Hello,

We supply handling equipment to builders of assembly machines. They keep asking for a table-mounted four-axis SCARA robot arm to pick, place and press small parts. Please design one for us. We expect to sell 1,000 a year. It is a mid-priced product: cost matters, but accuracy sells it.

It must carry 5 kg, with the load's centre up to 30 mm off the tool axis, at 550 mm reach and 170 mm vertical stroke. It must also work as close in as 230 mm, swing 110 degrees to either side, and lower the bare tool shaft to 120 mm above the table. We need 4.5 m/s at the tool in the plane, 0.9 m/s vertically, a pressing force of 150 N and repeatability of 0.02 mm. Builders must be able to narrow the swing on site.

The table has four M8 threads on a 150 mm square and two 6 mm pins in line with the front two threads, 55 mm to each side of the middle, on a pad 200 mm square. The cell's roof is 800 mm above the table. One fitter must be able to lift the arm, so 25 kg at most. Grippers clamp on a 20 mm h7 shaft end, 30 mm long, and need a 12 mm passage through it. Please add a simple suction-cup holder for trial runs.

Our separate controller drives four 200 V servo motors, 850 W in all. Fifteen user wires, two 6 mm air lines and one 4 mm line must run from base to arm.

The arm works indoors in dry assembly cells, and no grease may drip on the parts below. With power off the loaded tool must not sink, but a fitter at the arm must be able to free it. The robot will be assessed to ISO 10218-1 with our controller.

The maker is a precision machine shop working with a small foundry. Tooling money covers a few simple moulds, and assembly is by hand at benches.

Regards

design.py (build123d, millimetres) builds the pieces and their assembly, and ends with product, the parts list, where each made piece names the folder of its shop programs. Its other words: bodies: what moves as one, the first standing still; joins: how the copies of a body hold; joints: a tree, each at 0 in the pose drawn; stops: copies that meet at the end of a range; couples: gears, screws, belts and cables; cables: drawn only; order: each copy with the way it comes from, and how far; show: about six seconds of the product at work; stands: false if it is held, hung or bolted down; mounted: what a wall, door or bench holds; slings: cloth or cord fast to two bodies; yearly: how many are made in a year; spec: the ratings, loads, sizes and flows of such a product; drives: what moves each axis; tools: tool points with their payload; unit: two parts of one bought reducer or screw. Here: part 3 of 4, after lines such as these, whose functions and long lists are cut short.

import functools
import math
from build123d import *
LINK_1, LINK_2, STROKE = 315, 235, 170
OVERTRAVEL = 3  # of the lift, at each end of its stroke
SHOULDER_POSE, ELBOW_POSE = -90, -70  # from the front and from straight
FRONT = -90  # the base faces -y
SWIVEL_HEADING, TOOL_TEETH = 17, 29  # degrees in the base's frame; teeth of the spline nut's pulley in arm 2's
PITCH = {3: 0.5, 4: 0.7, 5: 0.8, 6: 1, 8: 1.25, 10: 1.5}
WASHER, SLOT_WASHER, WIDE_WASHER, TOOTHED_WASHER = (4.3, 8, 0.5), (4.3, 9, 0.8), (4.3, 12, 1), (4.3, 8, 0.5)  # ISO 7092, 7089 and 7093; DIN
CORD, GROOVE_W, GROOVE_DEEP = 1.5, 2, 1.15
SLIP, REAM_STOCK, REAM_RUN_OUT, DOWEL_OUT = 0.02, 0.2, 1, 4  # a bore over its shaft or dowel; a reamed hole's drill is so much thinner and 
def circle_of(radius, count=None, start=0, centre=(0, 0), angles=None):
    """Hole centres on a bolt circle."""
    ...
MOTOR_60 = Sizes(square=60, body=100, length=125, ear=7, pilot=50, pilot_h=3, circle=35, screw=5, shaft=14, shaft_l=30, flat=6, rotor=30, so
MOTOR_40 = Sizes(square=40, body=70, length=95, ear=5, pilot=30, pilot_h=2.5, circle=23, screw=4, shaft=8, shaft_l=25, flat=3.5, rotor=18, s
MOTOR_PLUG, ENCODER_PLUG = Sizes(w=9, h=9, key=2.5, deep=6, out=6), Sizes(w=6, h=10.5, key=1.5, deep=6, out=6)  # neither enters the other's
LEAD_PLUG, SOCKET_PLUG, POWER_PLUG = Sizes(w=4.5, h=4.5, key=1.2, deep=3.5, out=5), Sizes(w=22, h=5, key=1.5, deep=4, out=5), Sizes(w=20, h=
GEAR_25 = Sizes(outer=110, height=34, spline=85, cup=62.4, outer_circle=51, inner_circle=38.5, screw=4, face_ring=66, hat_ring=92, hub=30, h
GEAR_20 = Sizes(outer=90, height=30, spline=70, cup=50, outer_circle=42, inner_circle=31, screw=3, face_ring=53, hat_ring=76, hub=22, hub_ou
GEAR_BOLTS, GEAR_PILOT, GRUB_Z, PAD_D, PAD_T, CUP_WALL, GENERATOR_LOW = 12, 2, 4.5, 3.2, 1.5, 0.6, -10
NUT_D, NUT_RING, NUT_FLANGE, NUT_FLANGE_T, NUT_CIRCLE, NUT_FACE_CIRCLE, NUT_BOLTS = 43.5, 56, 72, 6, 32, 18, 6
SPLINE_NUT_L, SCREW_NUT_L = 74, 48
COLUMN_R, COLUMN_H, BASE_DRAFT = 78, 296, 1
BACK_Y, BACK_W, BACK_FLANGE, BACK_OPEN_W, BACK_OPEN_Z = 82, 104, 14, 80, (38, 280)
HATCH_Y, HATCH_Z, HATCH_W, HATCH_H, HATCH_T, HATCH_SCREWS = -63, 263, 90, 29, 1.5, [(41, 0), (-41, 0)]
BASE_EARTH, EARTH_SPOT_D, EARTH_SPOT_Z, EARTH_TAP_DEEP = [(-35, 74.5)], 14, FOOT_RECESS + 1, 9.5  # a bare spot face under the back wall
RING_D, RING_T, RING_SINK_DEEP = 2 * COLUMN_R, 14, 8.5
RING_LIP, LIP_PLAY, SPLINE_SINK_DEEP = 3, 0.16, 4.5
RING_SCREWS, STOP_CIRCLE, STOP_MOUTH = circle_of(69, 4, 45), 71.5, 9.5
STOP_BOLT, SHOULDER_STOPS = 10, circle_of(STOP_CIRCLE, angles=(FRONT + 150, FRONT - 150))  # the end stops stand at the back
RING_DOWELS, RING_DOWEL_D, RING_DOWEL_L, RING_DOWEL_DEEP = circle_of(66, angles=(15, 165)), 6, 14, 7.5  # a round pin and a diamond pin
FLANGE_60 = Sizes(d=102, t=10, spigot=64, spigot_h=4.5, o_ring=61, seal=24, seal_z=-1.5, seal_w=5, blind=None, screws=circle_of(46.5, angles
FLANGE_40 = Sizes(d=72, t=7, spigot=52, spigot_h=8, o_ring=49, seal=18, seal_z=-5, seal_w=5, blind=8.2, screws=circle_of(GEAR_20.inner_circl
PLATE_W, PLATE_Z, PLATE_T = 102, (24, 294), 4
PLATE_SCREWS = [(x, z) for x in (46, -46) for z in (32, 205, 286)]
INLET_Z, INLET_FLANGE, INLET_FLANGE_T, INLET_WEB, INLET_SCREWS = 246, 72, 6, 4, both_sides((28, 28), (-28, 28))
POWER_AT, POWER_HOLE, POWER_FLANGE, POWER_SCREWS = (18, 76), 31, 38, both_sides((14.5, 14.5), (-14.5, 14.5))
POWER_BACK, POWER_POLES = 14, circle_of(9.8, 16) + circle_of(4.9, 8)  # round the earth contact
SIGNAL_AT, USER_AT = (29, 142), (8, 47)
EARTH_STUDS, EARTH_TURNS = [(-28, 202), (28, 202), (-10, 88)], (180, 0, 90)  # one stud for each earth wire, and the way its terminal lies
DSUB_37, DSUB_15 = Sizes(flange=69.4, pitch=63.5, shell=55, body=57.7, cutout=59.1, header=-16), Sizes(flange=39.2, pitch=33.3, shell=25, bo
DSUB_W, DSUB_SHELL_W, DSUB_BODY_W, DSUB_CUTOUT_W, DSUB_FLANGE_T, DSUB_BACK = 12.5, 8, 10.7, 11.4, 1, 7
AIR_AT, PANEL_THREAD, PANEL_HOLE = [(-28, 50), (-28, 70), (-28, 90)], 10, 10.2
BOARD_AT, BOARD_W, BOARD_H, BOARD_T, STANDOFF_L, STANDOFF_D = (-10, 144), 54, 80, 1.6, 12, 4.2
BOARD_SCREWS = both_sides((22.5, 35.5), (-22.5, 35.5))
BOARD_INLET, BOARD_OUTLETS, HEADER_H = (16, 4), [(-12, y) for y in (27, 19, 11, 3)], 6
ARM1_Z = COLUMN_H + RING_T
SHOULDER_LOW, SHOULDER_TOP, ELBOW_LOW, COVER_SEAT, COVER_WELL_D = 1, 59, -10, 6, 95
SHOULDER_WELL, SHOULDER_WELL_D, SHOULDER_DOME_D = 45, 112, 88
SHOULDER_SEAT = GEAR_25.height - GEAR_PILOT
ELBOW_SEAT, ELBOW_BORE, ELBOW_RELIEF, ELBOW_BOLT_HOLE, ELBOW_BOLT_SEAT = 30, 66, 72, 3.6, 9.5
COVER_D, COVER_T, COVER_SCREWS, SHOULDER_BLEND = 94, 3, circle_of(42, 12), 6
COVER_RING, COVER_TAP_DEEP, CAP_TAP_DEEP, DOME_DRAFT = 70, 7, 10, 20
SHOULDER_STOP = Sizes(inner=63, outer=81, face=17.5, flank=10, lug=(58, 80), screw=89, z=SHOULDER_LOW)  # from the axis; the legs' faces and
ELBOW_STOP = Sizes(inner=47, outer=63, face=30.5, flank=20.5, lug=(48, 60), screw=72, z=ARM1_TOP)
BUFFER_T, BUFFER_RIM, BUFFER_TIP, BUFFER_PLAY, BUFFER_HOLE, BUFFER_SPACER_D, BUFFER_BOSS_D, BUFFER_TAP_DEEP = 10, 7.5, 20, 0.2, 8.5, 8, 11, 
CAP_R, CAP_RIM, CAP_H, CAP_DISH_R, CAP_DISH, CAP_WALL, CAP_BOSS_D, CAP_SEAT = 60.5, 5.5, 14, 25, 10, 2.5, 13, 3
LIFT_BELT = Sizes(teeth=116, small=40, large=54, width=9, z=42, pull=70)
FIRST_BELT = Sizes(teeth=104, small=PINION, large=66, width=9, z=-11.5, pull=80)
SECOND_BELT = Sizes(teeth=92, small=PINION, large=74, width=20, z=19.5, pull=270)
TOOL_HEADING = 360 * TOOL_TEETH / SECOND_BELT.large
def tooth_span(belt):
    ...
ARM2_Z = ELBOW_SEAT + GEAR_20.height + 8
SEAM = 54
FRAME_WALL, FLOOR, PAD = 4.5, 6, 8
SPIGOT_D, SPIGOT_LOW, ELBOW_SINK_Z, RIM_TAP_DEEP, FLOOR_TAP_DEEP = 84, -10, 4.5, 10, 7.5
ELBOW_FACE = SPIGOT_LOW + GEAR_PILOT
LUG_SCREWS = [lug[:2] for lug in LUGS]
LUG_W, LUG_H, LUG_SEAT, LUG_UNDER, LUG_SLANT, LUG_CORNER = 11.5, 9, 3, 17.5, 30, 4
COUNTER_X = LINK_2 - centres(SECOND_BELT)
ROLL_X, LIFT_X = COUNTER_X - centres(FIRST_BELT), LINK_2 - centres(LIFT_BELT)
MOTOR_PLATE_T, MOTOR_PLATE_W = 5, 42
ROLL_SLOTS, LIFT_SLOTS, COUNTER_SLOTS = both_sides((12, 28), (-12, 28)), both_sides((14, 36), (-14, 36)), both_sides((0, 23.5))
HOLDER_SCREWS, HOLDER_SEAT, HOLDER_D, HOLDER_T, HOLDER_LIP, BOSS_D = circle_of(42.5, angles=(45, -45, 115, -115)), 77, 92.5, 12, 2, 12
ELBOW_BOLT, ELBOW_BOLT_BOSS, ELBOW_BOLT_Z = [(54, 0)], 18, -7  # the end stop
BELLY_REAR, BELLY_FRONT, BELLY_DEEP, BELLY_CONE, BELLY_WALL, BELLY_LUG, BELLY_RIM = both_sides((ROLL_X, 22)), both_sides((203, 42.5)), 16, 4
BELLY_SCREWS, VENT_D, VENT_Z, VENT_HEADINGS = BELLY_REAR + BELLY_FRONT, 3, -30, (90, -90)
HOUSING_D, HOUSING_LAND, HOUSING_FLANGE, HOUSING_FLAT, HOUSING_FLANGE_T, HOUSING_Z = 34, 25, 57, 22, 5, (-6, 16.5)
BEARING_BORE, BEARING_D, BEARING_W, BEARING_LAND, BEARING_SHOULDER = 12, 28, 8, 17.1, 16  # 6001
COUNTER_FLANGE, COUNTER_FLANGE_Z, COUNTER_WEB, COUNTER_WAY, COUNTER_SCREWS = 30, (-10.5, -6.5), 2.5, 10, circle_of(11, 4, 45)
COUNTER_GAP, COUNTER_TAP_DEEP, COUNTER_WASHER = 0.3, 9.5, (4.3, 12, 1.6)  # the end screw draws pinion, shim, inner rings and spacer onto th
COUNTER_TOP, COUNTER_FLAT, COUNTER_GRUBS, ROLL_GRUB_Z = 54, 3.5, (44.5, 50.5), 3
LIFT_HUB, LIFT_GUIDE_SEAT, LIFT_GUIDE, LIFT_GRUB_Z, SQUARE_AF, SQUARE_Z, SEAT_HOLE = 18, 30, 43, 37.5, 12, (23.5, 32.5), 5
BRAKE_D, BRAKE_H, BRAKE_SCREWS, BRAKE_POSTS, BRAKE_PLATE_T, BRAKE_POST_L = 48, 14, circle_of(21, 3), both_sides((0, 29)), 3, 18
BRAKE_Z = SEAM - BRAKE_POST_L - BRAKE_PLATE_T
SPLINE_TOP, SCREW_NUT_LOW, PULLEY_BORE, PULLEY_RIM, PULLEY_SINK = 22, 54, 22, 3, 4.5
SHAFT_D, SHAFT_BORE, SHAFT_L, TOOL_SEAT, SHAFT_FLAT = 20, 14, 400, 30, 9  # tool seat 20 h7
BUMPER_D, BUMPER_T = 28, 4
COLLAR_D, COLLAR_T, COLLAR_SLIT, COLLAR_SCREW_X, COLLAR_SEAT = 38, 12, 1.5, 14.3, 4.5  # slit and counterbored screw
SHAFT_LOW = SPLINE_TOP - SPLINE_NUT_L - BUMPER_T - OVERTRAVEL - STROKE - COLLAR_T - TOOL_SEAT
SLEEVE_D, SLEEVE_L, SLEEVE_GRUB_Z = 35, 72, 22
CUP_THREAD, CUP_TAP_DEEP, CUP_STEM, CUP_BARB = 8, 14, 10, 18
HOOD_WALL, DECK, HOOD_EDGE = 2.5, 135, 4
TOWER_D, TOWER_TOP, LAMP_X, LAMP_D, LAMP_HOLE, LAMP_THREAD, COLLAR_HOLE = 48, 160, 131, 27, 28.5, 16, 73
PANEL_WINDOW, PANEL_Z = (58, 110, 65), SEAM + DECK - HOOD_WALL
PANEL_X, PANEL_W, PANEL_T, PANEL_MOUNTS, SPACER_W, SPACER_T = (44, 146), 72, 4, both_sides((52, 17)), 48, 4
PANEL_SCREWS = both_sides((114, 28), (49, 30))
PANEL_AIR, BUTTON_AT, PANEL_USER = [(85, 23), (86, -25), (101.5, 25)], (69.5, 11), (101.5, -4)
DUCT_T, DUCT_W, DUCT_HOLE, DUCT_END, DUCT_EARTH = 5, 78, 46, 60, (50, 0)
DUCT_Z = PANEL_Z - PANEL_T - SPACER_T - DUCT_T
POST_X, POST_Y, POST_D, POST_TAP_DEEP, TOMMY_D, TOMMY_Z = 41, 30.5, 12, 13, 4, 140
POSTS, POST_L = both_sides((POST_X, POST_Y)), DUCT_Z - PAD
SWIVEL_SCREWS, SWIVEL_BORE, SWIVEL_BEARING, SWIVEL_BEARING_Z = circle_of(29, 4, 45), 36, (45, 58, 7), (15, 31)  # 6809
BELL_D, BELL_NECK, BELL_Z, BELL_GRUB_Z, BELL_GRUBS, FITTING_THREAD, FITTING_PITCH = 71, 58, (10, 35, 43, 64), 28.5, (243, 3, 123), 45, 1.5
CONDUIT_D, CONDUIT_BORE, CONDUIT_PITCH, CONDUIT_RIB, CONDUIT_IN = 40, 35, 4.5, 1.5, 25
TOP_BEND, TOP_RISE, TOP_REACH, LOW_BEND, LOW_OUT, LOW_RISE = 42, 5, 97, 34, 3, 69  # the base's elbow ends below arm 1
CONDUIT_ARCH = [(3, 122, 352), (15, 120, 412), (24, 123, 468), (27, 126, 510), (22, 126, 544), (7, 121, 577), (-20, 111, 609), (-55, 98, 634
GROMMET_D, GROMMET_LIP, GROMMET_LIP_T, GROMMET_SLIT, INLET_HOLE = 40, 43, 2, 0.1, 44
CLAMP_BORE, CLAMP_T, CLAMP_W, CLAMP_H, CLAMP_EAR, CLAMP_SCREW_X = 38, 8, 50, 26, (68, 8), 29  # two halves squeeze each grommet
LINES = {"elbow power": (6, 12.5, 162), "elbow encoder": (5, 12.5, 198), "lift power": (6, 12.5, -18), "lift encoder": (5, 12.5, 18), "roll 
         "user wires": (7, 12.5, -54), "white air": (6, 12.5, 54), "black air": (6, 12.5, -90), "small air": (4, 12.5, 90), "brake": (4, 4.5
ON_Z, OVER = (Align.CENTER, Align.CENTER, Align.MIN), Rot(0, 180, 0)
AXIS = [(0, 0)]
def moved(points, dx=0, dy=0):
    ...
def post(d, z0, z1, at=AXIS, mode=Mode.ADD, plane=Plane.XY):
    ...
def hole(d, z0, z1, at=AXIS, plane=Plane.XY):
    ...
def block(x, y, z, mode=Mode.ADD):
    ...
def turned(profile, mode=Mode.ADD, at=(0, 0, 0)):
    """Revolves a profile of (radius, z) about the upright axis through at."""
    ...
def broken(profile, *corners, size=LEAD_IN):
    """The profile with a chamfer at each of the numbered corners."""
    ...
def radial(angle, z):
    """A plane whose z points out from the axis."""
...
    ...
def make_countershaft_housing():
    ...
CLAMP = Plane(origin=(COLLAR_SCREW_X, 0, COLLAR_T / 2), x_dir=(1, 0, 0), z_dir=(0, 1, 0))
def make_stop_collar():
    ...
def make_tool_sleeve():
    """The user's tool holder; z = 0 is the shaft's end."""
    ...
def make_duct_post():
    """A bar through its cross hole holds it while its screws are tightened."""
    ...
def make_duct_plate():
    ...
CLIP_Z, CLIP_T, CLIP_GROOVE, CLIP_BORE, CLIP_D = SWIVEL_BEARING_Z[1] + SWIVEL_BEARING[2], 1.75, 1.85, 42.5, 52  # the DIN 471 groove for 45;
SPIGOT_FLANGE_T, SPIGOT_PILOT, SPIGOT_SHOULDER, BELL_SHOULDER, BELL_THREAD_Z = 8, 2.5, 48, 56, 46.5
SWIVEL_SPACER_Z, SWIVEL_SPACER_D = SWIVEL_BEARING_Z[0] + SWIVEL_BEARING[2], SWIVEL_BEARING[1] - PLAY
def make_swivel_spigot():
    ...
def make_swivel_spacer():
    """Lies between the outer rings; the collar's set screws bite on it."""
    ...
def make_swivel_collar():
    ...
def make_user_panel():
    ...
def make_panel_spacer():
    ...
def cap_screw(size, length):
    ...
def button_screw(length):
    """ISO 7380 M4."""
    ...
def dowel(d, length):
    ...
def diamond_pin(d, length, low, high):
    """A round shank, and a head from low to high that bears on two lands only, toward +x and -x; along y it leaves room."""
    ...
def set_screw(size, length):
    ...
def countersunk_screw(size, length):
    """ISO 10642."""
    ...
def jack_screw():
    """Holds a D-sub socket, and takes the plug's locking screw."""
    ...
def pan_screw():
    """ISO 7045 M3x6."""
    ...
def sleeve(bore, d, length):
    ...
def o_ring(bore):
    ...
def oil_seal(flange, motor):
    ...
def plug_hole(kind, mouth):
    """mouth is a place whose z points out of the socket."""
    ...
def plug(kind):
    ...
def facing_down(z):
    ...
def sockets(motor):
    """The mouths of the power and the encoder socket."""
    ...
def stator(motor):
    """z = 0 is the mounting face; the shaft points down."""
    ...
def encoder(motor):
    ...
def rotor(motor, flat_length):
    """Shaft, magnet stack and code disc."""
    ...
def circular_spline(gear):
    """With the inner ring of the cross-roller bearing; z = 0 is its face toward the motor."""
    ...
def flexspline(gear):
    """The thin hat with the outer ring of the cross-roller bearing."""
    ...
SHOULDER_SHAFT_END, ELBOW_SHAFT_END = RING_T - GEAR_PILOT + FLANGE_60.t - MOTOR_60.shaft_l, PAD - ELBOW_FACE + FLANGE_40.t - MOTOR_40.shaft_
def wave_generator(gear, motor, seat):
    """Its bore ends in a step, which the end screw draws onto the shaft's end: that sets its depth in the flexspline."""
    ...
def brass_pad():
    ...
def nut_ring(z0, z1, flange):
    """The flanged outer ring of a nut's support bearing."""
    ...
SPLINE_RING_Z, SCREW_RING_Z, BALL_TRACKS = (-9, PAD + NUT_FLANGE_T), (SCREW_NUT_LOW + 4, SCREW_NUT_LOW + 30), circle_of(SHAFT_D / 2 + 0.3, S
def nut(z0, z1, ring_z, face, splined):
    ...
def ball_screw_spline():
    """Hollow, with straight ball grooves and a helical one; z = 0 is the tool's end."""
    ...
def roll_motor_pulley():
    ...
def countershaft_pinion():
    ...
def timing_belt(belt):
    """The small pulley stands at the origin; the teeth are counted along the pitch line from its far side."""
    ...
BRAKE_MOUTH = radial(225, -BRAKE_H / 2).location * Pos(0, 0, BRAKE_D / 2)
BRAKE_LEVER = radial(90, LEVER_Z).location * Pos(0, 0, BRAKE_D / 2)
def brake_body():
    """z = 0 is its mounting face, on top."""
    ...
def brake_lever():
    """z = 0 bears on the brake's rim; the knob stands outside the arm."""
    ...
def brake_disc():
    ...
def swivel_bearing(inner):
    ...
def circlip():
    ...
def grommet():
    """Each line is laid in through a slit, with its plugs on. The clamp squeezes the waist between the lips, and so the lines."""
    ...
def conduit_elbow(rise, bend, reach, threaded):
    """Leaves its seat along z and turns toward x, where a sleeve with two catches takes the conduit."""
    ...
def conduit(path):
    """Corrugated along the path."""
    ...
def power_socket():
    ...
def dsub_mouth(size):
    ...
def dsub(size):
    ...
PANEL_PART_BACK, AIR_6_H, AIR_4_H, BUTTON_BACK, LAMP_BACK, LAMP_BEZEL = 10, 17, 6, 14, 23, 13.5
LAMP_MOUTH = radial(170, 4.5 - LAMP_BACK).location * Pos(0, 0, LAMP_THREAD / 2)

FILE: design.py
@functools.cache
def air_fitting(hose, height):
    """A push-in bulkhead union."""
    top = hose + 4.5
    with BuildPart() as part:
        turned([(hose / 2, -PANEL_PART_BACK), (PANEL_THREAD / 2, -PANEL_PART_BACK), (PANEL_THREAD / 2, 0), (6, 0), (6, height - 3), (top / 2 - 1, height - 3), (top / 2 - 1, height - 1.5), (top / 2, height - 1.5), (top / 2, height), (hose / 2, height)])
    return part.part


@functools.cache
def panel_nut(size):
    with BuildPart() as part:
        extrude(polygon(size + 3, 6), 3)
        hole(size, 0, 3)
    return part.part


def button_body():
    with BuildPart() as part:
        turned([(0, -BUTTON_BACK), (4, -BUTTON_BACK), (4, -PANEL_PART_BACK), (PANEL_THREAD / 2, -PANEL_PART_BACK), (PANEL_THREAD / 2, 0), (7.5, 0), (7.5, 4), (0, 4)])
        plug_hole(LEAD_PLUG, facing_down(-BUTTON_BACK))
    return part.part


def button_cap():
    return ring(broken([(0, 4), (5.3, 4), (5.3, 9.5), (0, 9.5)], 2))


def lamp_body():
    with BuildPart() as part:
        turned(broken([(0, -LAMP_BACK), (LAMP_THREAD / 2, -LAMP_BACK), (LAMP_THREAD / 2, 0), (LAMP_D / 2, 0), (LAMP_D / 2, LAMP_BEZEL), (0, LAMP_BEZEL)], 4, size=1))
        plug_hole(LEAD_PLUG, LAMP_MOUTH)
    return part.part


def lamp_lens():
    r = 11.5
    with BuildPart() as lens:
        post(2 * r, LAMP_BEZEL, LAMP_BEZEL + 15)
        fillet(lens.edges().sort_by(Axis.Z)[-1], r - 1)
    return lens.part


@functools.cache
def ring_terminal():
    """Its barrel points to -x."""
    with BuildPart() as part:
        post(8.5, 0, 0.8)
        block((-14, -3), (-2, 2), (0, 0.8))
        block((-14, -7), (-2, 2), (0, 4))
        hole(4.3, 0, 0.8)
    return part.part


def suction_cup():
    """The user's tool; z = 0 bears on the sleeve, and the clear tube is pushed on the barb at its top."""
    return ring([(1.25, CUP_BARB), (1.8, CUP_BARB), (2.4, CUP_BARB - 4), (2, CUP_BARB - 4), (2, CUP_STEM), (CUP_THREAD / 2, CUP_STEM), (CUP_THREAD / 2, 0), (7, 0), (7, -20), (11, -21), (16, -25), (17.5, -32), (16, -38), (14, -38), (12, -30), (1.25, -26)])


ARM1 = Pos(0, 0, ARM1_Z) * Rot(0, 0, FRONT + SHOULDER_POSE)
ARM2 = ARM1 * Pos(LINK_1, 0, ARM2_Z) * Rot(0, 0, ELBOW_POSE)
ELBOW_END = ARM1 * Pos(LINK_1, 0, 0)
QUILL = ARM2 * Pos(LINK_2, 0, 0)
SHAFT = QUILL * Pos(0, 0, SHAFT_LOW) * Rot(0, 0, TOOL_HEADING)
HOOD = ARM2 * Pos(0, 0, SEAM)
PANEL = ARM2 * Pos(0, 0, PANEL_Z - PANEL_T)
LAMP, BUTTON = [PANEL * Pos(x, y, PANEL_T) for x, y in ((LAMP_X, 0), BUTTON_AT)]
DUCT = ARM2 * Pos(0, 0, DUCT_Z + DUCT_T)
SWIVEL = Pos(DUCT.position) * Rot(0, 0, SWIVEL_HEADING)
TOP_ELBOW = SWIVEL * Pos(0, 0, BELL_Z[3])
PLATE = Pos(0, BACK_Y + PLATE_T, 0) * BACK.location
LOW_ELBOW = PLATE * Pos(0, INLET_Z, 0) * OVER * Rot(0, 0, 90)
BOARD = PLATE * Pos(*BOARD_AT, STANDOFF_L)
HATCH = Pos(0, HATCH_Y, HATCH_Z) * BACK.location
GEAR_1, GEAR_2 = Pos(0, 0, ARM1_Z - GEAR_PILOT) * OVER, ARM2 * Pos(0, 0, ELBOW_FACE)
FLANGE_1, FLANGE_2 = Pos(0, 0, COLUMN_H) * OVER, ARM2 * Pos(0, 0, PAD)
MOTOR_1, MOTOR_2 = FLANGE_1 * Pos(0, 0, FLANGE_60.t), FLANGE_2 * Pos(0, 0, FLANGE_40.t)
LIFT, ROLL, COUNTER = (ARM2 * Pos(x, 0, 0) for x in (LIFT_X, ROLL_X, COUNTER_X))
MOTOR_3, MOTOR_4 = LIFT * Pos(0, 0, SEAM + MOTOR_PLATE_T), ROLL * Pos(0, 0, PAD + MOTOR_PLATE_T)
LIFT_CASE = MOTOR_3 * Rot(0, 0, 180)  # its sockets face the nose, clear of the user panel's lines
MOTORS = [(MOTOR_1, MOTOR_60), (MOTOR_2, MOTOR_40), (LIFT_CASE, MOTOR_40), (MOTOR_4, MOTOR_40)]
COLLARS = [SHAFT * Pos(0, 0, z) * Rot(0, 0, 180) for z in (TOOL_SEAT, SCREW_NUT_LOW + SCREW_NUT_L + BUMPER_T + OVERTRAVEL - SHAFT_LOW)]
EARTHS = [PLATE * Pos(*xy, PLATE_T) * Rot(0, 0, turn) for xy, turn in zip(EARTH_STUDS, EARTH_TURNS)] + [ARM2 * Pos(*DUCT_EARTH, DUCT_Z) * Rot(180, 0, -90), Pos(*BASE_EARTH[0], EARTH_SPOT_Z) * Rot(180, 0, -90)]
CLAMPS = [ARM2 * facing_down(DUCT_Z), PLATE * Pos(0, INLET_Z, PLATE_T)]
CLAMP_HALVES = [frame * Rot(0, 0, turn) for frame in CLAMPS for turn in (0, 180)]
POWER_SOCKET = PLATE * Pos(*POWER_AT) * OVER
DSUBS = [(PLATE * Pos(*SIGNAL_AT) * OVER * Rot(0, 0, 90), DSUB_37), (PLATE * Pos(*USER_AT) * OVER, DSUB_15), (PANEL * Pos(*PANEL_USER, PANEL_T) * Rot(0, 0, 90), DSUB_15)]
POWER_MOUTH, DSUB_MOUTHS = POWER_SOCKET * facing_down(-POWER_BACK), [frame * dsub_mouth(size) for frame, size in DSUBS]
LEAD_MOUTHS = [LIFT * Pos(0, 0, BRAKE_Z) * BRAKE_MOUTH, LAMP * LAMP_MOUTH, BUTTON * facing_down(-BUTTON_BACK)]


def spot(frame, x=0, y=0, z=0):
    return (frame * Pos(x, y, z)).position


def way(frame, x, y, z):
    return spot(frame, x, y, z) - frame.position


def at(frame, points, z=0, over=False):
    """Places on a frame; over turns them upside down."""
    return [frame * Pos(x, y, z) * (OVER if over else Location()) for x, y in points]


def grubs(frame, z, *outer_ends):
    """Places of the set screws at right angles, by the radius of each one's outer end."""
    return [frame * radial(angle, z).location * Pos(0, 0, r) for angle, r in zip((0, 90), outer_ends)]


def guides(frame, belt):
    return at(frame, AXIS, tooth_span(belt)[0], True) + at(frame, AXIS, tooth_span(belt)[1])


def outlet(frame, rise, bend, reach):
    return [spot(frame, reach - back, 0, rise + bend) for back in (CONDUIT_IN, 0)]


def conduit_path():
    low, top = outlet(LOW_ELBOW, LOW_OUT, LOW_BEND, LOW_RISE), outlet(TOP_ELBOW, TOP_RISE, TOP_BEND, TOP_REACH)
    arch = Edge.make_spline([low[1], *map(Vector, CONDUIT_ARCH), top[1]], [low[1] - low[0], top[0] - top[1]])
    return Wire([Edge.make_line(*low), arch, Edge.make_line(top[1], top[0])])


CONDUIT_PATH = conduit_path()


def duct_stations():
    """The duct's middle line from the inner face of one grommet to that of the other: body, point, direction and a cross direction that doesn't twist."""
    quarter = lambda frame, rise, bend: [(spot(frame, bend - bend * math.cos(a), 0, rise + bend * math.sin(a)), way(frame, math.sin(a), 0, math.cos(a))) for a in (0, math.pi / 4, math.pi / 2)]
    line = [("arm 2", spot(CLAMPS[0], 0, 0, CLAMP_T + GROMMET_LIP_T), Vector(0, 0, 1))] + [("swivel", *s) for s in quarter(TOP_ELBOW, TOP_RISE, TOP_BEND)]
    line += [("swivel" if t > 0.5 else "base", CONDUIT_PATH @ t, -(CONDUIT_PATH % t)) for t in CONDUIT_STATIONS]
    line += [("base", p, -w) for p, w in quarter(LOW_ELBOW, LOW_OUT, LOW_BEND)[::-1]] + [("base", spot(CLAMPS[1], 0, 0, CLAMP_T + GROMMET_LIP_T), Vector(0, -1, 0))]
    across, out = way(ARM2, 1, 0, 0), []
    for body, p, w in line:
        across = (across - w * across.dot(w)).normalized()
        out.append((body, p, w, across))
    return out


CONDUIT_STATIONS = (0.96, 0.78, 0.57, 0.34, 0.18, 0.04)
STATIONS = duct_stations()
GROMMETS = [Plane(origin, x_dir=across, z_dir=along).location for origin, (_, _, along, across) in ((STATIONS[0][1], STATIONS[0]), (spot(CLAMPS[1], z=-GROMMET_LIP_T), STATIONS[-1]))]

if __name__ == "__main__":
    brass, large_guide, duct_post, collar, brake_post, clamp = brass_pad(), make_large_belt_guide(), make_duct_post(), make_stop_collar(), make_brake_post(), make_harness_clamp()

    spline_end, screw_end = SPLINE_TOP - SPLINE_NUT_L, SCREW_NUT_LOW + SCREW_NUT_L
    bearing_z = (HOUSING_Z[0], HOUSING_Z[1] - BEARING_W)
    buffer_tops = at(ARM1, SHOULDER_BUFFER_SCREW, SHOULDER_STOP.z, True) + at(ARM1, ELBOW_BUFFER_SCREW, ELBOW_STOP.z + BUFFER_T)
    plate_slots, housing_slots = at(MOTOR_4, ROLL_SLOTS) + at(MOTOR_3, LIFT_SLOTS), at(COUNTER, COUNTER_SLOTS, PAD + HOUSING_FLANGE_T)
    on_washer, on_terminal = Pos(0, 0, SLOT_WASHER[2]), Pos(0, 0, 2.1)
    ring_pins = at(Location(), RING_DOWELS, COLUMN_H - RING_DOWEL_L / 2)
    assembly = Compound(children=[
        Location() * make_base(),  # Base-1
        Pos(0, 0, COLUMN_H) * make_top_ring(),  # Top ring-1
        *[p * cap_screw(8, 20) for p in at(Location(), RING_SCREWS, ARM1_Z - RING_SINK_DEEP)],  # Top ring screw
        *[p * cap_screw(STOP_BOLT, 12) for p in at(Location(), SHOULDER_STOPS, ARM1_Z)],  # Shoulder stop bolt
        ring_pins[0] * dowel(RING_DOWEL_D, RING_DOWEL_L),  # Ring dowel-1
        ring_pins[1] * Rot(0, 0, 90) * diamond_pin(RING_DOWEL_D, RING_DOWEL_L, RING_DOWEL_L / 2, RING_DOWEL_L),  # Ring diamond pin-1
        Pos(*inner_dowel(GEAR_25)[0], COLUMN_H - DOWEL_OUT) * diamond_pin(GEAR_25.screw, 20, 20 - DOWEL_OUT, 20),  # Shoulder dowel-1
        HATCH * make_maintenance_plate(),  # Maintenance plate-1
        *[p * pan_screw() for p in at(HATCH, HATCH_SCREWS, HATCH_T)],  # Maintenance plate screw
        GEAR_1 * circular_spline(GEAR_25),  # Shoulder circular spline-1
        ARM1 * facing_down(-GEAR_PILOT) * flexspline(GEAR_25),  # Shoulder flexspline-1
        GEAR_1 * wave_generator(GEAR_25, MOTOR_60, SHOULDER_SHAFT_END),  # Shoulder wave generator-1
        GEAR_1 * facing_down(GENERATOR_LOW) * cap_screw(MOTOR_60.end_screw, 12),  # Shoulder end screw-1
        GEAR_1 * Pos(0, 0, -GROOVE_DEEP / 2) * o_ring(GEAR_25.face_ring),  # Shoulder lower O-ring-1
        GEAR_1 * Pos(0, 0, GROOVE_DEEP / 2 - GEAR_25.height) * o_ring(GEAR_25.hat_ring),  # Shoulder upper O-ring-1
        *[p * cap_screw(4, 16) for p in at(FLANGE_1, inner_bolts(GEAR_25), -SPLINE_SINK_DEEP)],  # Shoulder spline screw
        *[p * set_screw(5, 8) for p in grubs(GEAR_1, GRUB_Z, MOTOR_60.flat + 8, MOTOR_60.shaft / 2 + PAD_T + 8)],  # Shoulder set screw
        grubs(GEAR_1, GRUB_Z, 0, MOTOR_60.shaft / 2)[1] * brass,  # Brass pad-1
        FLANGE_1 * make_shoulder_motor_flange(),  # Shoulder motor flange-1
        FLANGE_1 * Pos(0, 0, FLANGE_60.seal_z) * oil_seal(FLANGE_60, MOTOR_60),  # Shoulder oil seal-1
        FLANGE_1 * Pos(0, 0, flange_groove(FLANGE_60)[1] + GROOVE_W / 2) * o_ring(FLANGE_60.o_ring),  # Shoulder flange O-ring-1
        *[p * cap_screw(4, 20) for p in at(MOTOR_1, FLANGE_60.screws)],  # Shoulder flange screw
        MOTOR_1 * stator(MOTOR_60),  # Shoulder motor-1
        MOTOR_1 * rotor(MOTOR_60, 17),  # Shoulder rotor-1
        MOTOR_1 * encoder(MOTOR_60),  # Shoulder encoder-1
        *[p * cap_screw(5, 16) for p in at(MOTOR_1, motor_bolts(MOTOR_60), MOTOR_60.ear)],  # Shoulder motor screw
        *[frame * Pos(sockets(motor)[0]) * plug(MOTOR_PLUG) for frame, motor in MOTORS],  # Motor plug
        *[frame * Pos(sockets(motor)[1]) * plug(ENCODER_PLUG) for frame, motor in MOTORS],  # Encoder plug
        PLATE * make_back_plate(),  # Back plate-1
        *[p * cap_screw(4, 10) for p in at(PLATE, PLATE_SCREWS, over=True)],  # Back plate screw
        LOW_ELBOW * conduit_elbow(LOW_OUT, LOW_BEND, LOW_RISE, False),  # Base conduit elbow-1
        *[p * cap_screw(4, 10) for p in at(LOW_ELBOW, INLET_SCREWS, INLET_FLANGE_T)],  # Conduit elbow screw
        POWER_SOCKET * power_socket(),  # Power socket-1
        POWER_MOUTH * plug(POWER_PLUG),  # Power plug-1
        *[p * cap_screw(3, 8) for p in at(PLATE, moved(POWER_SCREWS, *POWER_AT), -3, True)],  # Power socket screw
        DSUBS[0][0] * dsub(DSUB_37),  # Signal socket-1
        *[frame * dsub(size) for frame, size in DSUBS[1:]],  # User socket
        *[p * plug(SOCKET_PLUG) for p in DSUB_MOUTHS],  # Socket plug
        *[p * plug(LEAD_PLUG) for p in LEAD_MOUTHS],  # Lead plug
        *[p * jack_screw() for p in at(PLATE, dsub_screws(DSUB_37, SIGNAL_AT, True) + dsub_screws(DSUB_15, USER_AT, False), -DSUB_FLANGE_T, True) + at(PANEL, dsub_screws(DSUB_15, PANEL_USER, True), PANEL_T + DSUB_FLANGE_T)],  # Socket screw
        *[p * air_fitting(6, AIR_6_H) for p in at(PLATE, AIR_AT[1:2], over=True) + at(PANEL, PANEL_AIR[:1], PANEL_T)],  # White air fitting
        *[p * air_fitting(6, AIR_6_H) for p in at(PLATE, AIR_AT[:1], over=True) + at(PANEL, PANEL_AIR[1:2], PANEL_T)],  # Black air fitting
        *[p * air_fitting(4, AIR_4_H) for p in at(PLATE, AIR_AT[2:], over=True) + at(PANEL, PANEL_AIR[2:], PANEL_T)],  # Small air fitting
        *[p * Rot(0, 0, 30) * panel_nut(PANEL_THREAD) for p in at(PLATE, AIR_AT, PLATE_T) + at(PANEL, PANEL_AIR + [BUTTON_AT], over=True)],  # Panel nut
        *[p * sleeve(3, STANDOFF_D, STANDOFF_L) for p in at(PLATE, STANDOFFS)],  # Standoff
        BOARD * make_relay_board(),  # Relay board-1
        *[p * pan_screw() for p in at(BOARD, BOARD_SCREWS, BOARD_T)],  # Board screw
        *[p * sleeve(*TOOTHED_WASHER) for p in EARTHS],  # Earth washer
        *[p * Pos(0, 0, 0.5) * ring_terminal() for p in EARTHS],  # Earth terminal
        *[p * Pos(0, 0, 1.3) * sleeve(*SLOT_WASHER) for p in EARTHS],  # Terminal washer
        *[p * on_terminal * cap_screw(4, 6) for p in EARTHS[:-1]],  # Earth screw
        EARTHS[-1] * on_terminal * cap_screw(4, 10),  # Base earth screw-1
        *[p * grommet() for p in GROMMETS],  # Harness grommet
        *[p * clamp for p in CLAMP_HALVES],  # Harness clamp
        *[p * CLAMP_SIDE.location * Pos(CLAMP_SCREW_X, 0, CLAMP_EAR[1]) * cap_screw(4, 16) for p in CLAMP_HALVES],  # Clamp screw
        *[p * sleeve(*SLOT_WASHER) for p in at(CLAMPS[1], SWIVEL_SCREWS, CLAMP_T)],  # Clamp washer
        *[p * on_washer * cap_screw(4, 12) for p in at(CLAMPS[1], SWIVEL_SCREWS, CLAMP_T)],  # Clamp mounting screw
        Location() * conduit(CONDUIT_PATH),  # Conduit-1
        ARM1 * make_arm_1(),  # Arm 1-1
        *[p * cap_screw(4, 25) for p in at(ARM1, outer_bolts(GEAR_25), SHOULDER_WELL)],  # Shoulder output screw
        ARM1 * Pos(0, 0, SHOULDER_TOP) * make_cap(),  # Cap-1
        ARM1 * Pos(0, 0, SHOULDER_TOP + CAP_SEAT) * cap_screw(4, 10),  # Cap screw-1
        ARM1 * Pos(*outer_dowel(GEAR_25)[0], SHOULDER_SEAT - DOWEL_OUT) * diamond_pin(GEAR_25.screw, 10, 0, DOWEL_OUT),  # Shoulder output dowel-1
        ARM1 * Pos(0, 0, SHOULDER_STOP.z) * make_shoulder_buffer(),  # Shoulder buffer-1
        ARM1 * TO_SHOULDER * Pos(0, 0, ELBOW_STOP.z) * make_elbow_buffer(),  # Elbow buffer-1
        *[p * OVER * sleeve(SLOT_WASHER[0], BUFFER_SPACER_D, BUFFER_T) for p in buffer_tops],  # Buffer spacer
        *[p * sleeve(*WIDE_WASHER) for p in buffer_tops],  # Buffer washer
        *[p * Pos(0, 0, WIDE_WASHER[2]) * button_screw(20) for p in buffer_tops],  # Buffer screw
        ELBOW_END * Pos(0, 0, ARM2_Z + ELBOW_FACE) * flexspline(GEAR_20),  # Elbow flexspline-1
        ELBOW_END * Pos(0, 0, ELBOW_SEAT + GROOVE_DEEP / 2) * o_ring(GEAR_20.hat_ring),  # Elbow lower O-ring-1
        ELBOW_END * Pos(*outer_dowel(GEAR_20)[0], ELBOW_SEAT - DOWEL_OUT) * diamond_pin(GEAR_20.screw, 8, DOWEL_OUT, 8),  # Elbow output dowel-1
        *[p * cap_screw(3, 30) for p in at(ELBOW_END, outer_bolts(GEAR_20), ELBOW_BOLT_SEAT, True)],  # Elbow output screw
        ELBOW_END * Pos(0, 0, COVER_SEAT + GROOVE_DEEP / 2) * o_ring(COVER_RING),  # Elbow cover O-ring-1
        ELBOW_END * Pos(0, 0, COVER_SEAT - COVER_T) * make_elbow_cover(),  # Elbow cover-1
        *[p * cap_screw(3, 8) for p in at(ELBOW_END, COVER_SCREWS, COVER_SEAT - COVER_T, True)],  # Elbow cover screw
        ARM2 * make_arm_2(),  # Arm 2-1
        GEAR_2 * circular_spline(GEAR_20),  # Elbow circular spline-1
        GEAR_2 * Pos(*inner_dowel(GEAR_20)[0], -DOWEL_OUT) * diamond_pin(GEAR_20.screw, 24, 0, DOWEL_OUT),  # Elbow dowel-1
        GEAR_2 * wave_generator(GEAR_20, MOTOR_40, ELBOW_SHAFT_END),  # Elbow wave generator-1
        GEAR_2 * facing_down(GENERATOR_LOW) * cap_screw(MOTOR_40.end_screw, 16),  # Elbow end screw-1
        GEAR_2 * Pos(0, 0, -GROOVE_DEEP / 2) * o_ring(GEAR_20.face_ring),  # Elbow upper O-ring-1
        *[p * cap_screw(3, 20) for p in at(ARM2, inner_bolts(GEAR_20), ELBOW_SINK_Z)],  # Elbow spline screw
        *[p * set_screw(4, 6) for p in grubs(GEAR_2, GRUB_Z, MOTOR_40.flat + 6, MOTOR_40.shaft / 2 + PAD_T + 6)],  # Elbow set screw
        grubs(GEAR_2, GRUB_Z, 0, MOTOR_40.shaft / 2)[1] * brass,  # Brass pad-2
        FLANGE_2 * make_elbow_motor_flange(),  # Elbow motor flange-1
        FLANGE_2 * Pos(0, 0, FLANGE_40.seal_z) * oil_seal(FLANGE_40, MOTOR_40),  # Elbow oil seal-1
        FLANGE_2 * Pos(0, 0, flange_groove(FLANGE_40)[1] + GROOVE_W / 2) * o_ring(FLANGE_40.o_ring),  # Elbow flange O-ring-1
        *[p * cap_screw(4, 16) for p in at(MOTOR_2, FLANGE_40.screws)],  # Elbow flange screw
        MOTOR_2 * stator(MOTOR_40),  # Elbow motor-1
        MOTOR_2 * rotor(MOTOR_40, 11),  # Elbow rotor-1
        MOTOR_2 * encoder(MOTOR_40),  # Elbow encoder-1
        *[p * cap_screw(4, 12) for p in at(MOTOR_2, motor_bolts(MOTOR_40), MOTOR_40.ear)],  # Elbow motor screw
        ARM2 * Pos(*ELBOW_BOLT[0]) * facing_down(ELBOW_BOLT_Z) * cap_screw(STOP_BOLT, 16),  # Elbow stop bolt-1
        QUILL * nut_ring(*SPLINE_RING_Z, PAD),  # Spline nut bearing-1
        QUILL * Rot(0, 0, TOOL_HEADING) * nut(spline_end, SPLINE_TOP, SPLINE_RING_Z, SPLINE_TOP, True),  # Spline nut-1
        *[p * cap_screw(4, 12) for p in at(QUILL, NUT_SCREWS, PAD + NUT_FLANGE_T)],  # Spline flange screw
        QUILL * Pos(0, 0, SPLINE_TOP) * Rot(0, 0, TOOL_HEADING) * make_spline_nut_pulley(),  # Spline nut pulley-1
        *[p * cap_screw(4, 20) for p in at(QUILL * Rot(0, 0, TOOL_HEADING), PULLEY_SCREWS, SPLINE_TOP + SPLINE_PULLEY_L - PULLEY_SINK)],  # Spline pulley screw
        QUILL * Pos(0, 0, SEAM) * make_nut_holder(),  # Nut holder-1
        *[p * cap_screw(4, 20) for p in at(QUILL, HOLDER_SCREWS, SEAM + HOLDER_T)],  # Holder screw
        QUILL * nut_ring(*SCREW_RING_Z, SEAM + HOLDER_T),  # Screw nut bearing-1
        QUILL * nut(SCREW_NUT_LOW, screw_end, SCREW_RING_Z, SCREW_NUT_LOW, False),  # Screw nut-1
        *[p * cap_screw(4, 16) for p in at(QUILL, NUT_SCREWS, SEAM + HOLDER_T + NUT_FLANGE_T)],  # Screw flange screw
        QUILL * Pos(0, 0, SCREW_NUT_LOW) * OVER * make_screw_nut_pulley(),  # Screw nut pulley-1
        *[p * cap_screw(4, 16) for p in at(QUILL, PULLEY_SCREWS, SCREW_NUT_LOW - SCREW_PULLEY_L + PULLEY_SINK, True)],  # Screw pulley screw
        SHAFT * ball_screw_spline(),  # Shaft-1
        *[QUILL * Pos(0, 0, z) * sleeve(SHAFT_D + 1, BUMPER_D, BUMPER_T) for z in (spline_end - BUMPER_T, screw_end)],  # Stop bumper
        *[p * collar for p in COLLARS],  # Stop collar
        *[p * CLAMP.location * Pos(0, 0, COLLAR_SEAT) * cap_screw(4, 12) for p in COLLARS],  # Collar screw
        SHAFT * make_tool_sleeve(),  # Tool sleeve-1
        grubs(SHAFT, SLEEVE_GRUB_Z, SHAFT_FLAT + 8)[0] * set_screw(5, 8),  # Tool set screw-1
        SHAFT * Pos(0, 0, -32) * sleeve(SLEEVE_D, SLEEVE_D + 3, 46),  # Tape wrap-1
        SHAFT * Pos(0, 0, TOOL_SEAT - SLEEVE_L) * suction_cup(),  # Suction cup-1
        COUNTER * make_countershaft_housing(),  # Countershaft housing-1
        *[p * on_washer * cap_screw(4, 12) for p in housing_slots],  # Housing screw
        *[COUNTER * Pos(0, 0, z) * sleeve(BEARING_LAND + 0.1, BEARING_D, BEARING_W) for z in bearing_z],  # Countershaft bearing outer
        *[COUNTER * Pos(0, 0, z) * sleeve(BEARING_BORE, BEARING_LAND, BEARING_W) for z in bearing_z],  # Countershaft bearing inner
        COUNTER * make_countershaft(),  # Countershaft-1
        COUNTER * countershaft_pinion(),  # Countershaft pinion-1
        *[grubs(COUNTER, z, COUNTER_FLAT + 4)[0] * set_screw(4, 4) for z in COUNTER_GRUBS],  # Pinion set screw
        COUNTER * Pos(0, 0, HOUSING_Z[1]) * sleeve(BEARING_BORE + 0.1, BEARING_SHOULDER, PINION_SEAT - HOUSING_Z[1]),  # Countershaft shim-1
        COUNTER * Pos(0, 0, HOUSING_Z[0] + BEARING_W) * make_bearing_spacer(),  # Bearing spacer-1
        COUNTER * make_countershaft_pulley(),  # Countershaft pulley-1
        *[p * countersunk_screw(3, 6) for p in at(COUNTER, COUNTER_SCREWS, COUNTER_LOW, True)],  # Countershaft pulley screw
        COUNTER * Pos(0, 0, COUNTER_TOP) * sleeve(*COUNTER_WASHER),  # Countershaft washer-1
        COUNTER * Pos(0, 0, COUNTER_TOP + COUNTER_WASHER[2]) * cap_screw(4, 10),  # Countershaft screw-1
        ROLL * Pos(0, 0, PAD) * make_roll_motor_plate(),  # Roll motor plate-1
        MOTOR_4 * stator(MOTOR_40),  # Roll motor-1
        MOTOR_4 * rotor(MOTOR_40, 21),  # Roll rotor-1
        MOTOR_4 * encoder(MOTOR_40),  # Roll encoder-1
        ROLL * roll_motor_pulley(),  # Roll motor pulley-1
        *[p * set_screw(3, 4) for p in grubs(ROLL, ROLL_GRUB_Z, MOTOR_40.flat + 4, MOTOR_40.shaft / 2 + 4)],  # Roll set screw
        LIFT * Pos(0, 0, SEAM) * make_lift_motor_plate(),  # Lift motor plate-1
        LIFT_CASE * stator(MOTOR_40),  # Lift motor-1
        MOTOR_3 * rotor(MOTOR_40, 21),  # Lift rotor-1
        LIFT_CASE * encoder(MOTOR_40),  # Lift encoder-1
        LIFT * make_lift_motor_pulley(),  # Lift motor pulley-1
        *[p * set_screw(3, 5) for p in grubs(LIFT, LIFT_GRUB_Z, MOTOR_40.flat + 5, MOTOR_40.shaft / 2 + 5)],  # Lift set screw
        *[p * large_guide for p in guides(LIFT, LIFT_BELT)],  # Large belt guide
        *[p * sleeve(*WASHER) for frame in (MOTOR_4, MOTOR_3) for p in at(frame, MOTOR_SCREWS, MOTOR_40.ear)],  # Motor washer
        *[p * cap_screw(4, 10) for frame in (MOTOR_4, MOTOR_3) for p in at(frame, MOTOR_SCREWS, MOTOR_40.ear + WASHER[2])],  # Belt motor screw
        *[p * sleeve(*SLOT_WASHER) for p in plate_slots + housing_slots],  # Slot washer
        *[p * on_washer * cap_screw(4, 12) for p in plate_slots],  # Motor plate screw
        LIFT * Pos(0, 0, BRAKE_Z) * make_brake_plate(),  # Brake plate-1
        *[p * brake_post for p in at(LIFT, BRAKE_POSTS, SEAM - BRAKE_POST_L)],  # Brake post
        *[p * cap_screw(4, 25) for p in at(LIFT, BRAKE_POSTS, BRAKE_Z, True)],  # Brake post screw
        LIFT * Pos(0, 0, BRAKE_Z) * brake_body(),  # Brake-1
        LIFT * Pos(0, 0, BRAKE_Z) * brake_disc(),  # Brake disc-1
        LIFT * Pos(0, 0, BRAKE_Z) * BRAKE_LEVER * brake_lever(),  # Brake lever-1
        *[p * cap_screw(3, 8) for p in at(LIFT, BRAKE_SCREWS, BRAKE_Z + BRAKE_PLATE_T)],  # Brake screw
        LIFT * Pos(0, 0, LIFT_BELT.z) * timing_belt(LIFT_BELT),  # Lift belt-1
        ROLL * Pos(0, 0, FIRST_BELT.z) * timing_belt(FIRST_BELT),  # First roll belt-1
        COUNTER * Pos(0, 0, SECOND_BELT.z) * timing_belt(SECOND_BELT),  # Second roll belt-1
        ARM2 * make_bottom_cover(),  # Bottom cover-1
        *[p * cap_screw(4, 8) for p in at(ARM2, BELLY_SCREWS, -BELLY_LUG, True)],  # Bottom cover screw
        *[p * duct_post for p in at(ARM2, POSTS, PAD)],  # Duct post
        *[p * countersunk_screw(5, 16) for p in at(ARM2, POSTS, over=True) + at(DUCT, POSTS)],  # Duct post screw
        ARM2 * Pos(0, 0, DUCT_Z) * make_duct_plate(),  # Duct plate-1
        DUCT * make_swivel_spigot(),  # Swivel spigot-1
        *[p * cap_screw(4, 20) for p in at(CLAMPS[0], SWIVEL_SCREWS, CLAMP_T)],  # Spigot screw
        *[DUCT * Pos(0, 0, z) * swivel_bearing(True) for z in SWIVEL_BEARING_Z],  # Swivel bearing inner
        *[DUCT * Pos(0, 0, z) * swivel_bearing(False) for z in SWIVEL_BEARING_Z],  # Swivel bearing outer
        DUCT * Pos(0, 0, SWIVEL_SPACER_Z) * make_swivel_spacer(),  # Swivel spacer-1
        DUCT * Pos(0, 0, CLIP_Z) * circlip(),  # Swivel circlip-1
        SWIVEL * make_swivel_collar(),  # Swivel collar-1
        *[SWIVEL * radial(a, BELL_GRUB_Z).location * Pos(0, 0, SWIVEL_SPACER_D / 2 + 5) * set_screw(4, 5) for a in BELL_GRUBS],  # Swivel set screw
        TOP_ELBOW * conduit_elbow(TOP_RISE, TOP_BEND, TOP_REACH, True),  # Arm conduit elbow-1
        HOOD * make_hood(),  # Hood-1
        *[p * cap_screw(4, 10) for p in at(HOOD, LUG_SCREWS, LUG_SEAT)],  # Hood screw
        DUCT * make_panel_spacer(),  # Panel spacer-1
        PANEL * make_user_panel(),  # User panel-1
        *[p * countersunk_screw(5, 12) for p in at(PANEL, PANEL_MOUNTS, PANEL_T)],  # Panel mounting screw
        *[p * cap_screw(3, 6) for p in at(HOOD, PANEL_SCREWS, DECK)],  # User panel screw
        BUTTON * button_body(),  # Brake release switch-1
        BUTTON * button_cap(),  # Brake release button-1
        LAMP * lamp_body(),  # Lamp-1
        LAMP * lamp_lens(),  # Lamp lens-1
        LAMP * facing_down(-PANEL_T) * panel_nut(LAMP_THREAD),  # Lamp nut-1
    ])


# ================================================================== harness
# Supply rails, all from the controller, which stands apart and holds the amplifiers and the two-channel stop circuit:
#   motor power, three-phase 200 V from four amplifiers, by the power socket: shoulder 2.8 A (8.5 A peak), the others 1.8 A (5.4 A peak),
#     each on its own four-core 0.75 mm2 lead. The amplifiers trip on overload;
#     the stop button opens their contactors, shorts each motor through its dynamic brake resistors and drops the lift's brake.
#   24 V 1 A, by the power socket: brake output 0.3 A (brake lead), motor power lamp 20 mA (lamp lead), brake release input (button lead).
#   5 V 0.5 A, by the signal socket and the relay board: four absolute encoders of 0.1 A on serial pairs (encoder leads);
#     the board's 3.6 V lithium cell keeps their turn counts while the supply is off.
#   Protective earth: from the power socket's leading contact to one stud of the back plate; from the second stud to the duct plate, and from the third to the base's own stud.
#     Each motor's fourth core earths its case through a pole of its own.
#   Poles of the power socket: 1 to 16 the four motors (U, V, W, earth), 17 and 18 brake, 19 and 20 lamp, 21 and 22 button, 23 and 24 spare, and the earth contact.
#   User lines, socket to socket: 15 wires, two 6 mm air tubes and one of 4 mm.
# The loom has its plugs on at the arm end only. Its base end has bare crimp contacts, and is threaded through duct plate, swivel, hood, both elbows, conduit and back plate;
#   then the base's clamp is shut, and the contacts latch into their plugs.
BEND = 3.6  # least bend radius, in diameters


def bent(body, frame, corners, d):
    """Points and directions along straights whose corners are rounded."""
    p = [spot(frame, *c) for c in corners]
    ways = [(b - a).normalized() for a, b in zip(p, p[1:])]
    out = [(p[0], ways[0])]
    for corner, u, v in zip(p[1:], ways, ways[1:]):
        half = math.radians(u.get_angle(v)) / 2
        back = BEND * d * math.tan(half)
        out += [(corner - u * back, u), (corner + (v - u).normalized() * BEND * d * (1 / math.cos(half) - 1), (u + v).normalized()), (corner + v * back, v)]
    out.append((p[-1], ways[-1]))
    return [[body, list(q), list(w)] for k, (q, w) in enumerate(out) if not k or (q - out[k - 1][0]).length > 1]

def through_duct(line, finish, in_arm, in_base):
    """A line with its own place in the bundle. in_arm and in_base give its corners from where it leaves the duct."""
    d, radius, angle = LINES[line]
    (u, v), = circle_of(radius, angles=[angle])
    run = [[body, list(p + across * u + w.cross(across) * v), list(w)] for body, p, w, across in STATIONS]
    arm = bent("arm 2", ARM2, [(u, v, DUCT_Z - CLAMP_T - GROMMET_LIP_T), *in_arm(u, v)], d)
    base = bent("base", Location(), [run[-1][1], *in_base(*run[-1][1][::2])], d)
    return {"d": d, "finish": finish, "through": [[b, p, [-c for c in w]] for b, p, w in arm[:0:-1]] + run + base[1:]}


def behind(mouth, kind, further=0, frame=ARM2):
    """Where a lead leaves its plug, or a point further out."""
    return tuple(spot(frame.inverse() * mouth, 0, 0, kind.out + further))


def plug_top(k, which, frame=ARM2):
    place, motor = MOTORS[k]
    return behind(place * Pos(sockets(motor)[which]), (MOTOR_PLUG, ENCODER_PLUG)[which], frame=frame)


def down_to(end, first, last):
    """From the duct down to an end that opens upward; the slant starts at height first and ends at last."""
    return lambda u, v: [(u, v, first), (*end[:2], last), end]


def up_to(end, low):
    return lambda u, v: [(u, v, low), (*end[:2], low), end]


def over_to(end, low, high, lane):
    """Under the user panel at height low and over the lift motor at high, to an end that opens upward."""
    return lambda u, v: [(u, v, low), (POST_X + 20, lane, low), (LIFT_X - 24, lane, high), (*end[:2], high), end]


def to_back(x, y, z, lane):
    """From the inlet down the column at depth lane, then out to an end that opens inward."""
    return lambda x0, z0: [(x0, lane, z0), (x, lane, z), (x, y, z)]


POWER_PINS = [(x, spot(POWER_MOUTH, 0, 0, POWER_PLUG.out).Y, z) for x, z in circle_of(9, 8, 0, POWER_AT)]
HEADERS = [tuple(spot(BOARD, x, y, BOARD_T + HEADER_H)) for x, y in BOARD_OUTLETS + [BOARD_INLET]]
AIR_ENDS = [(*xy, PANEL_Z - PANEL_PART_BACK) for xy in PANEL_AIR]
AIR_STARTS = [(x, BACK_Y + PLATE_T - PANEL_PART_BACK, z) for x, z in AIR_AT]
SIGNAL_END, USER_START = (behind(mouth, SOCKET_PLUG, frame=Location()) for mouth in DSUB_MOUTHS[:2])
BRAKE_LEAD, LAMP_LEAD, BUTTON_LEAD = ([behind(mouth, LEAD_PLUG, further) for further in (16, 0)] for mouth in LEAD_MOUTHS)
ONWARD_EARTH, INCOMING_EARTH, BONDING_EARTH, DUCT_EARTH_LEAD, BASE_EARTH_LEAD = ([tuple(spot(frame.inverse() * stud, -reach, 0, 2.5)) for reach in (26, 14)] for frame, stud in zip([Location()] * 3 + [ARM2, Location()], EARTHS))
POWER, SIGNAL, THIN, AIR = "black rubber", "#303034 plastic", "#242428 plastic", "black plastic"
SHOULDER_PLUGS = [plug_top(0, which, Location()) for which in (0, 1)]
CABLES = [
    through_duct("elbow power", POWER, down_to(plug_top(1, 0), 155, 125), to_back(*POWER_PINS[1], 44)),
    through_duct("elbow encoder", SIGNAL, down_to(plug_top(1, 1), 155, 125), to_back(*HEADERS[0], 36)),
    through_duct("lift power", POWER, over_to(plug_top(2, 0), 141, 160, -14), to_back(*POWER_PINS[2], 44)),
    through_duct("lift encoder", SIGNAL, over_to(plug_top(2, 1), 144, 164, 14), to_back(*HEADERS[1], 36)),
    through_duct("roll power", POWER, down_to(plug_top(3, 0), 140, 108), to_back(*POWER_PINS[3], 44)),
    through_duct("roll encoder", SIGNAL, down_to(plug_top(3, 1), 135, 117), to_back(*HEADERS[2], 36)),
    through_duct("user wires", THIN, up_to(behind(DSUB_MOUTHS[2], SOCKET_PLUG), 133), to_back(*USER_START, 40)),
    through_duct("white air", AIR, up_to(AIR_ENDS[0], 137), to_back(*AIR_STARTS[1], 42)),
    through_duct("black air", AIR, up_to(AIR_ENDS[1], 127), to_back(*AIR_STARTS[0], 38)),
    through_duct("small air", AIR, up_to(AIR_ENDS[2], 128), to_back(*AIR_STARTS[2], 46)),
    through_duct("brake", THIN, lambda u, v: [(u, v, 125), (ROLL_X - 10, -27, 112), (*BRAKE_LEAD[0][:2], 85), *BRAKE_LEAD], to_back(*POWER_PINS[4], 50)),
    through_duct("lamp", THIN, lambda u, v: [(u, v, 148), (66, 3, 148), (88, 6, LAMP_LEAD[0][2]), *LAMP_LEAD[1:]], to_back(*POWER_PINS[5], 50)),
    through_duct("button", THIN, up_to(BUTTON_LEAD[1], 134), to_back(*POWER_PINS[6], 50)),
    through_duct("earth", "green plastic", lambda u, v: [(u, v, 148), (*DUCT_EARTH_LEAD[0][:2], 148), *DUCT_EARTH_LEAD], lambda x, z: [(x, 56, z), (ONWARD_EARTH[0][0], 56, ONWARD_EARTH[0][2]), *ONWARD_EARTH]),
    {"d": 3, "finish": "green plastic", "through": bent("base", Location(), [POWER_PINS[7], (POWER_PINS[7][0], 54, POWER_PINS[7][2]), (30, 54, 110), (30, 54, 170), (INCOMING_EARTH[0][0], 56, INCOMING_EARTH[0][2]), *INCOMING_EARTH], 3)},
    # The base's earth wire and the shoulder motor's leads hang in loops in the column, so that the back plate can be laid back, still plugged in, to change the cell.
    {"d": 3, "finish": "green plastic", "through": bent("base", Location(), [*BASE_EARTH_LEAD[::-1], (-50, -15, 18), (-50, -15, BONDING_EARTH[0][2]), (BONDING_EARTH[0][0], 25, BONDING_EARTH[0][2]), *BONDING_EARTH], 3)},
    {"d": 6, "finish": POWER, "through": bent("base", Location(), [SHOULDER_PLUGS[0], (*SHOULDER_PLUGS[0][:2], 28), (-20, -30, 28), (-20, -30, POWER_AT[1]), (POWER_PINS[0][0], 24, POWER_AT[1]), POWER_PINS[0]], 6)},
    {"d": 5, "finish": SIGNAL, "through": bent("base", Location(), [SHOULDER_PLUGS[1], (*SHOULDER_PLUGS[1][:2], 45), (-35, -45, 45), (-35, -45, HEADERS[3][2]), (HEADERS[3][0], 20, HEADERS[3][2]), HEADERS[3]], 5)},
    {"d": 4, "finish": SIGNAL, "through": bent("base", Location(), [SIGNAL_END, *[(x, 30, z) for x, _, z in (SIGNAL_END, HEADERS[4])], HEADERS[4]], 4)},
    # the user's clear tube, from the white fitting down through the shaft to the suction cup's barb; its loop rides up with the shaft
    {"d": 6, "finish": "#d8d6c0 plastic", "through": [
        *[["arm 2", list(spot(ARM2, *p)), list(way(ARM2, *w))] for p, w in (((*PANEL_AIR[0], PANEL_Z + AIR_6_H), (0, 0, 1)), ((106, 15, 262), (0.6, -0.2, 1)), ((168, 1, 294), (1, -0.2, 0)))],
        *[["shaft", list(spot(SHAFT, 0, 0, z)), [0, 0, -1]] for z in (SHAFT_L, 0, TOOL_SEAT - SLEEVE_L + CUP_BARB)]]},
]


# ================================================================== product
def made(material, finish, **words):
    return {"material": material, "finish": finish, **words}


def bought(name, finish=None, grams=None, material=None, **words):
    return {"bought": name, **{k: v for k, v in (("finish", finish), ("grams", grams), ("material", material)) if v}, **words}


def thread(d, z0, z1, points=AXIS, male=False, pitch=None, plane=Plane.XY):
    return [{"male": male, "d": d, "pitch": pitch or PITCH[d], "from": list(plane.from_local_coords((x, y, z0))), "to": list(plane.from_local_coords((x, y, z1)))} for x, y in points]


def reducer(joint, gear, motor, name, grams):
    hub = [t for angle in (0, 90) for t in thread(gear.grub, gear.hub / 2, motor.shaft / 2, plane=radial(angle, GRUB_Z))]
    return {f"{joint} circular spline": bought(name, "steel", grams[0], "steel", threads=thread(gear.screw, 0, -12, inner_bolts(gear))),
            f"{joint} flexspline": bought(name, "steel", grams[1], "steel", threads=thread(gear.screw, -gear.height, 14 - gear.height, outer_bolts(gear))),
            f"{joint} wave generator": bought(name, "steel", grams[2], "steel", threads=hub)}


def servo(joint, motor, rating, grams):
    name = f"{joint.lower()} AC servo motor 200 V {rating} with absolute encoder"
    shaft_end = thread(motor.end_screw, -motor.shaft_l, motor.end_tap - motor.shaft_l)
    return {f"{joint} motor": bought(name, "black paint", grams[0], "aluminium"), f"{joint} rotor": bought(name, "steel", grams[1], "steel", threads=shaft_end), f"{joint} encoder": bought(name, "#7a1c18 plastic", grams[2], "PA6")}


def screws(kind, **sizes):
    return {name.replace("_", " "): bought(f"{kind} {size}") for name, size in sizes.items()}


WHITE, IVORY, BRIGHT = "#e4e2e0 paint", "#e6e8d8 plastic", "aluminium"
ALLOY, BAR, SHEET, PLATE_STEEL = "aluminium A356", "aluminium 6061-T6", "steel DC01", "mild steel S235"
SCREW_UNIT, SPLINE_UNIT = "rotary-nut ball screw 20 x 20 on a hollow spline shaft", "rotary ball spline nut 20 with support bearing"
BRAKE_UNIT, BUTTON_UNIT, LAMP_UNIT, SWIVEL_UNIT = "spring-applied brake 24 V 7 W 0.62 N m with hand release", "push button switch 24 V 1 A", "indicator lamp 24 V 0.5 W", "sealed ball bearing 6809, 45 x 58 x 7"
URETHANE = "rubber"  # cast polyurethane sheet, 95 Shore A
PANEL_MALE = thread(PANEL_THREAD, 0, -PANEL_PART_BACK, male=True, pitch=0.75)
PIECES = {
    "Base": made(ALLOY, WHITE), "Arm 1": made(ALLOY, WHITE), "Arm 2": made(ALLOY, WHITE),
    "Hood": made("ABS", IVORY), "Bottom cover": made("ABS", "#e2d8b8 plastic"), "Cap": made("ABS", "#2a5296 plastic"),
    "Top ring": made("steel C45", "nickel"), "Shoulder motor flange": made(BAR, BRIGHT), "Elbow motor flange": made(BAR, BRIGHT),
    "Maintenance plate": made(SHEET, WHITE), "Back plate": made(PLATE_STEEL, WHITE), "Elbow cover": made(SHEET, "zinc steel"), "Relay board": made("FR4", "green plastic"),
    "Roll motor plate": made(PLATE_STEEL, "zinc steel"), "Lift motor plate": made(PLATE_STEEL, "zinc steel"), "Brake plate": made(SHEET, "zinc steel"), "Brake post": made(BAR, BRIGHT),
    "Nut holder": made(BAR, BRIGHT), "Spline nut pulley": made(BAR, BRIGHT), "Screw nut pulley": made(BAR, BRIGHT), "Countershaft pulley": made(BAR, BRIGHT), "Lift motor pulley": made(BAR, BRIGHT, set=True),
    "Countershaft": made("steel C45", "blackened steel"), "Countershaft housing": made(BAR, BRIGHT), "Bearing spacer": made(BAR, BRIGHT),
    "Large belt guide": made(BAR, BRIGHT), "Stop collar": made("steel C45", "nickel"), "Tool sleeve": made(BAR, BRIGHT),
    "Duct post": made("free-cutting steel 11SMnPb30", "zinc steel"), "Duct plate": made(PLATE_STEEL, "zinc steel"), "User panel": made(PLATE_STEEL, "black paint"), "Swivel spigot": made(BAR, BRIGHT),
    "Swivel collar": made(BAR, BRIGHT, threads=thread(FITTING_THREAD, BELL_Z[3], BELL_THREAD_Z, pitch=FITTING_PITCH)), "Swivel spacer": made(BAR, BRIGHT),
    "Panel spacer": made(PLATE_STEEL, "zinc steel"), "Harness clamp": made(BAR, BRIGHT), "Shoulder buffer": made(URETHANE, "black rubber"), "Elbow buffer": made(URETHANE, "black rubber"),
}
for name, piece in PIECES.items():
    piece["folder"] = name.lower().replace(" ", "_")
PIECES |= {
    **reducer("Shoulder", GEAR_25, MOTOR_60, "strain wave reducer size 25, 80:1, with cross-roller bearing", (560, 620, 170)),
    **reducer("Elbow", GEAR_20, MOTOR_40, "strain wave reducer size 20, 50:1, with cross-roller bearing", (320, 360, 100)),
    **servo("Shoulder", MOTOR_60, "400 W 1.27 N m", (1100, 480, 100)), **servo("Elbow", MOTOR_40, "150 W 0.48 N m", (430, 140, 50)), **servo("Lift", MOTOR_40, "150 W 0.48 N m", (430, 140, 50)), **servo("Roll", MOTOR_40, "150 W 0.48 N m", (430, 140, 50)),
    "Shaft": bought(SCREW_UNIT, "chrome", 450, "steel"), "Screw nut bearing": bought(SCREW_UNIT, "steel", 260, "steel"),
    "Screw nut": bought(SCREW_UNIT, "steel", 400, "steel", threads=thread(4, SCREW_NUT_LOW, SCREW_NUT_LOW + 11, PULLEY_SCREWS)),
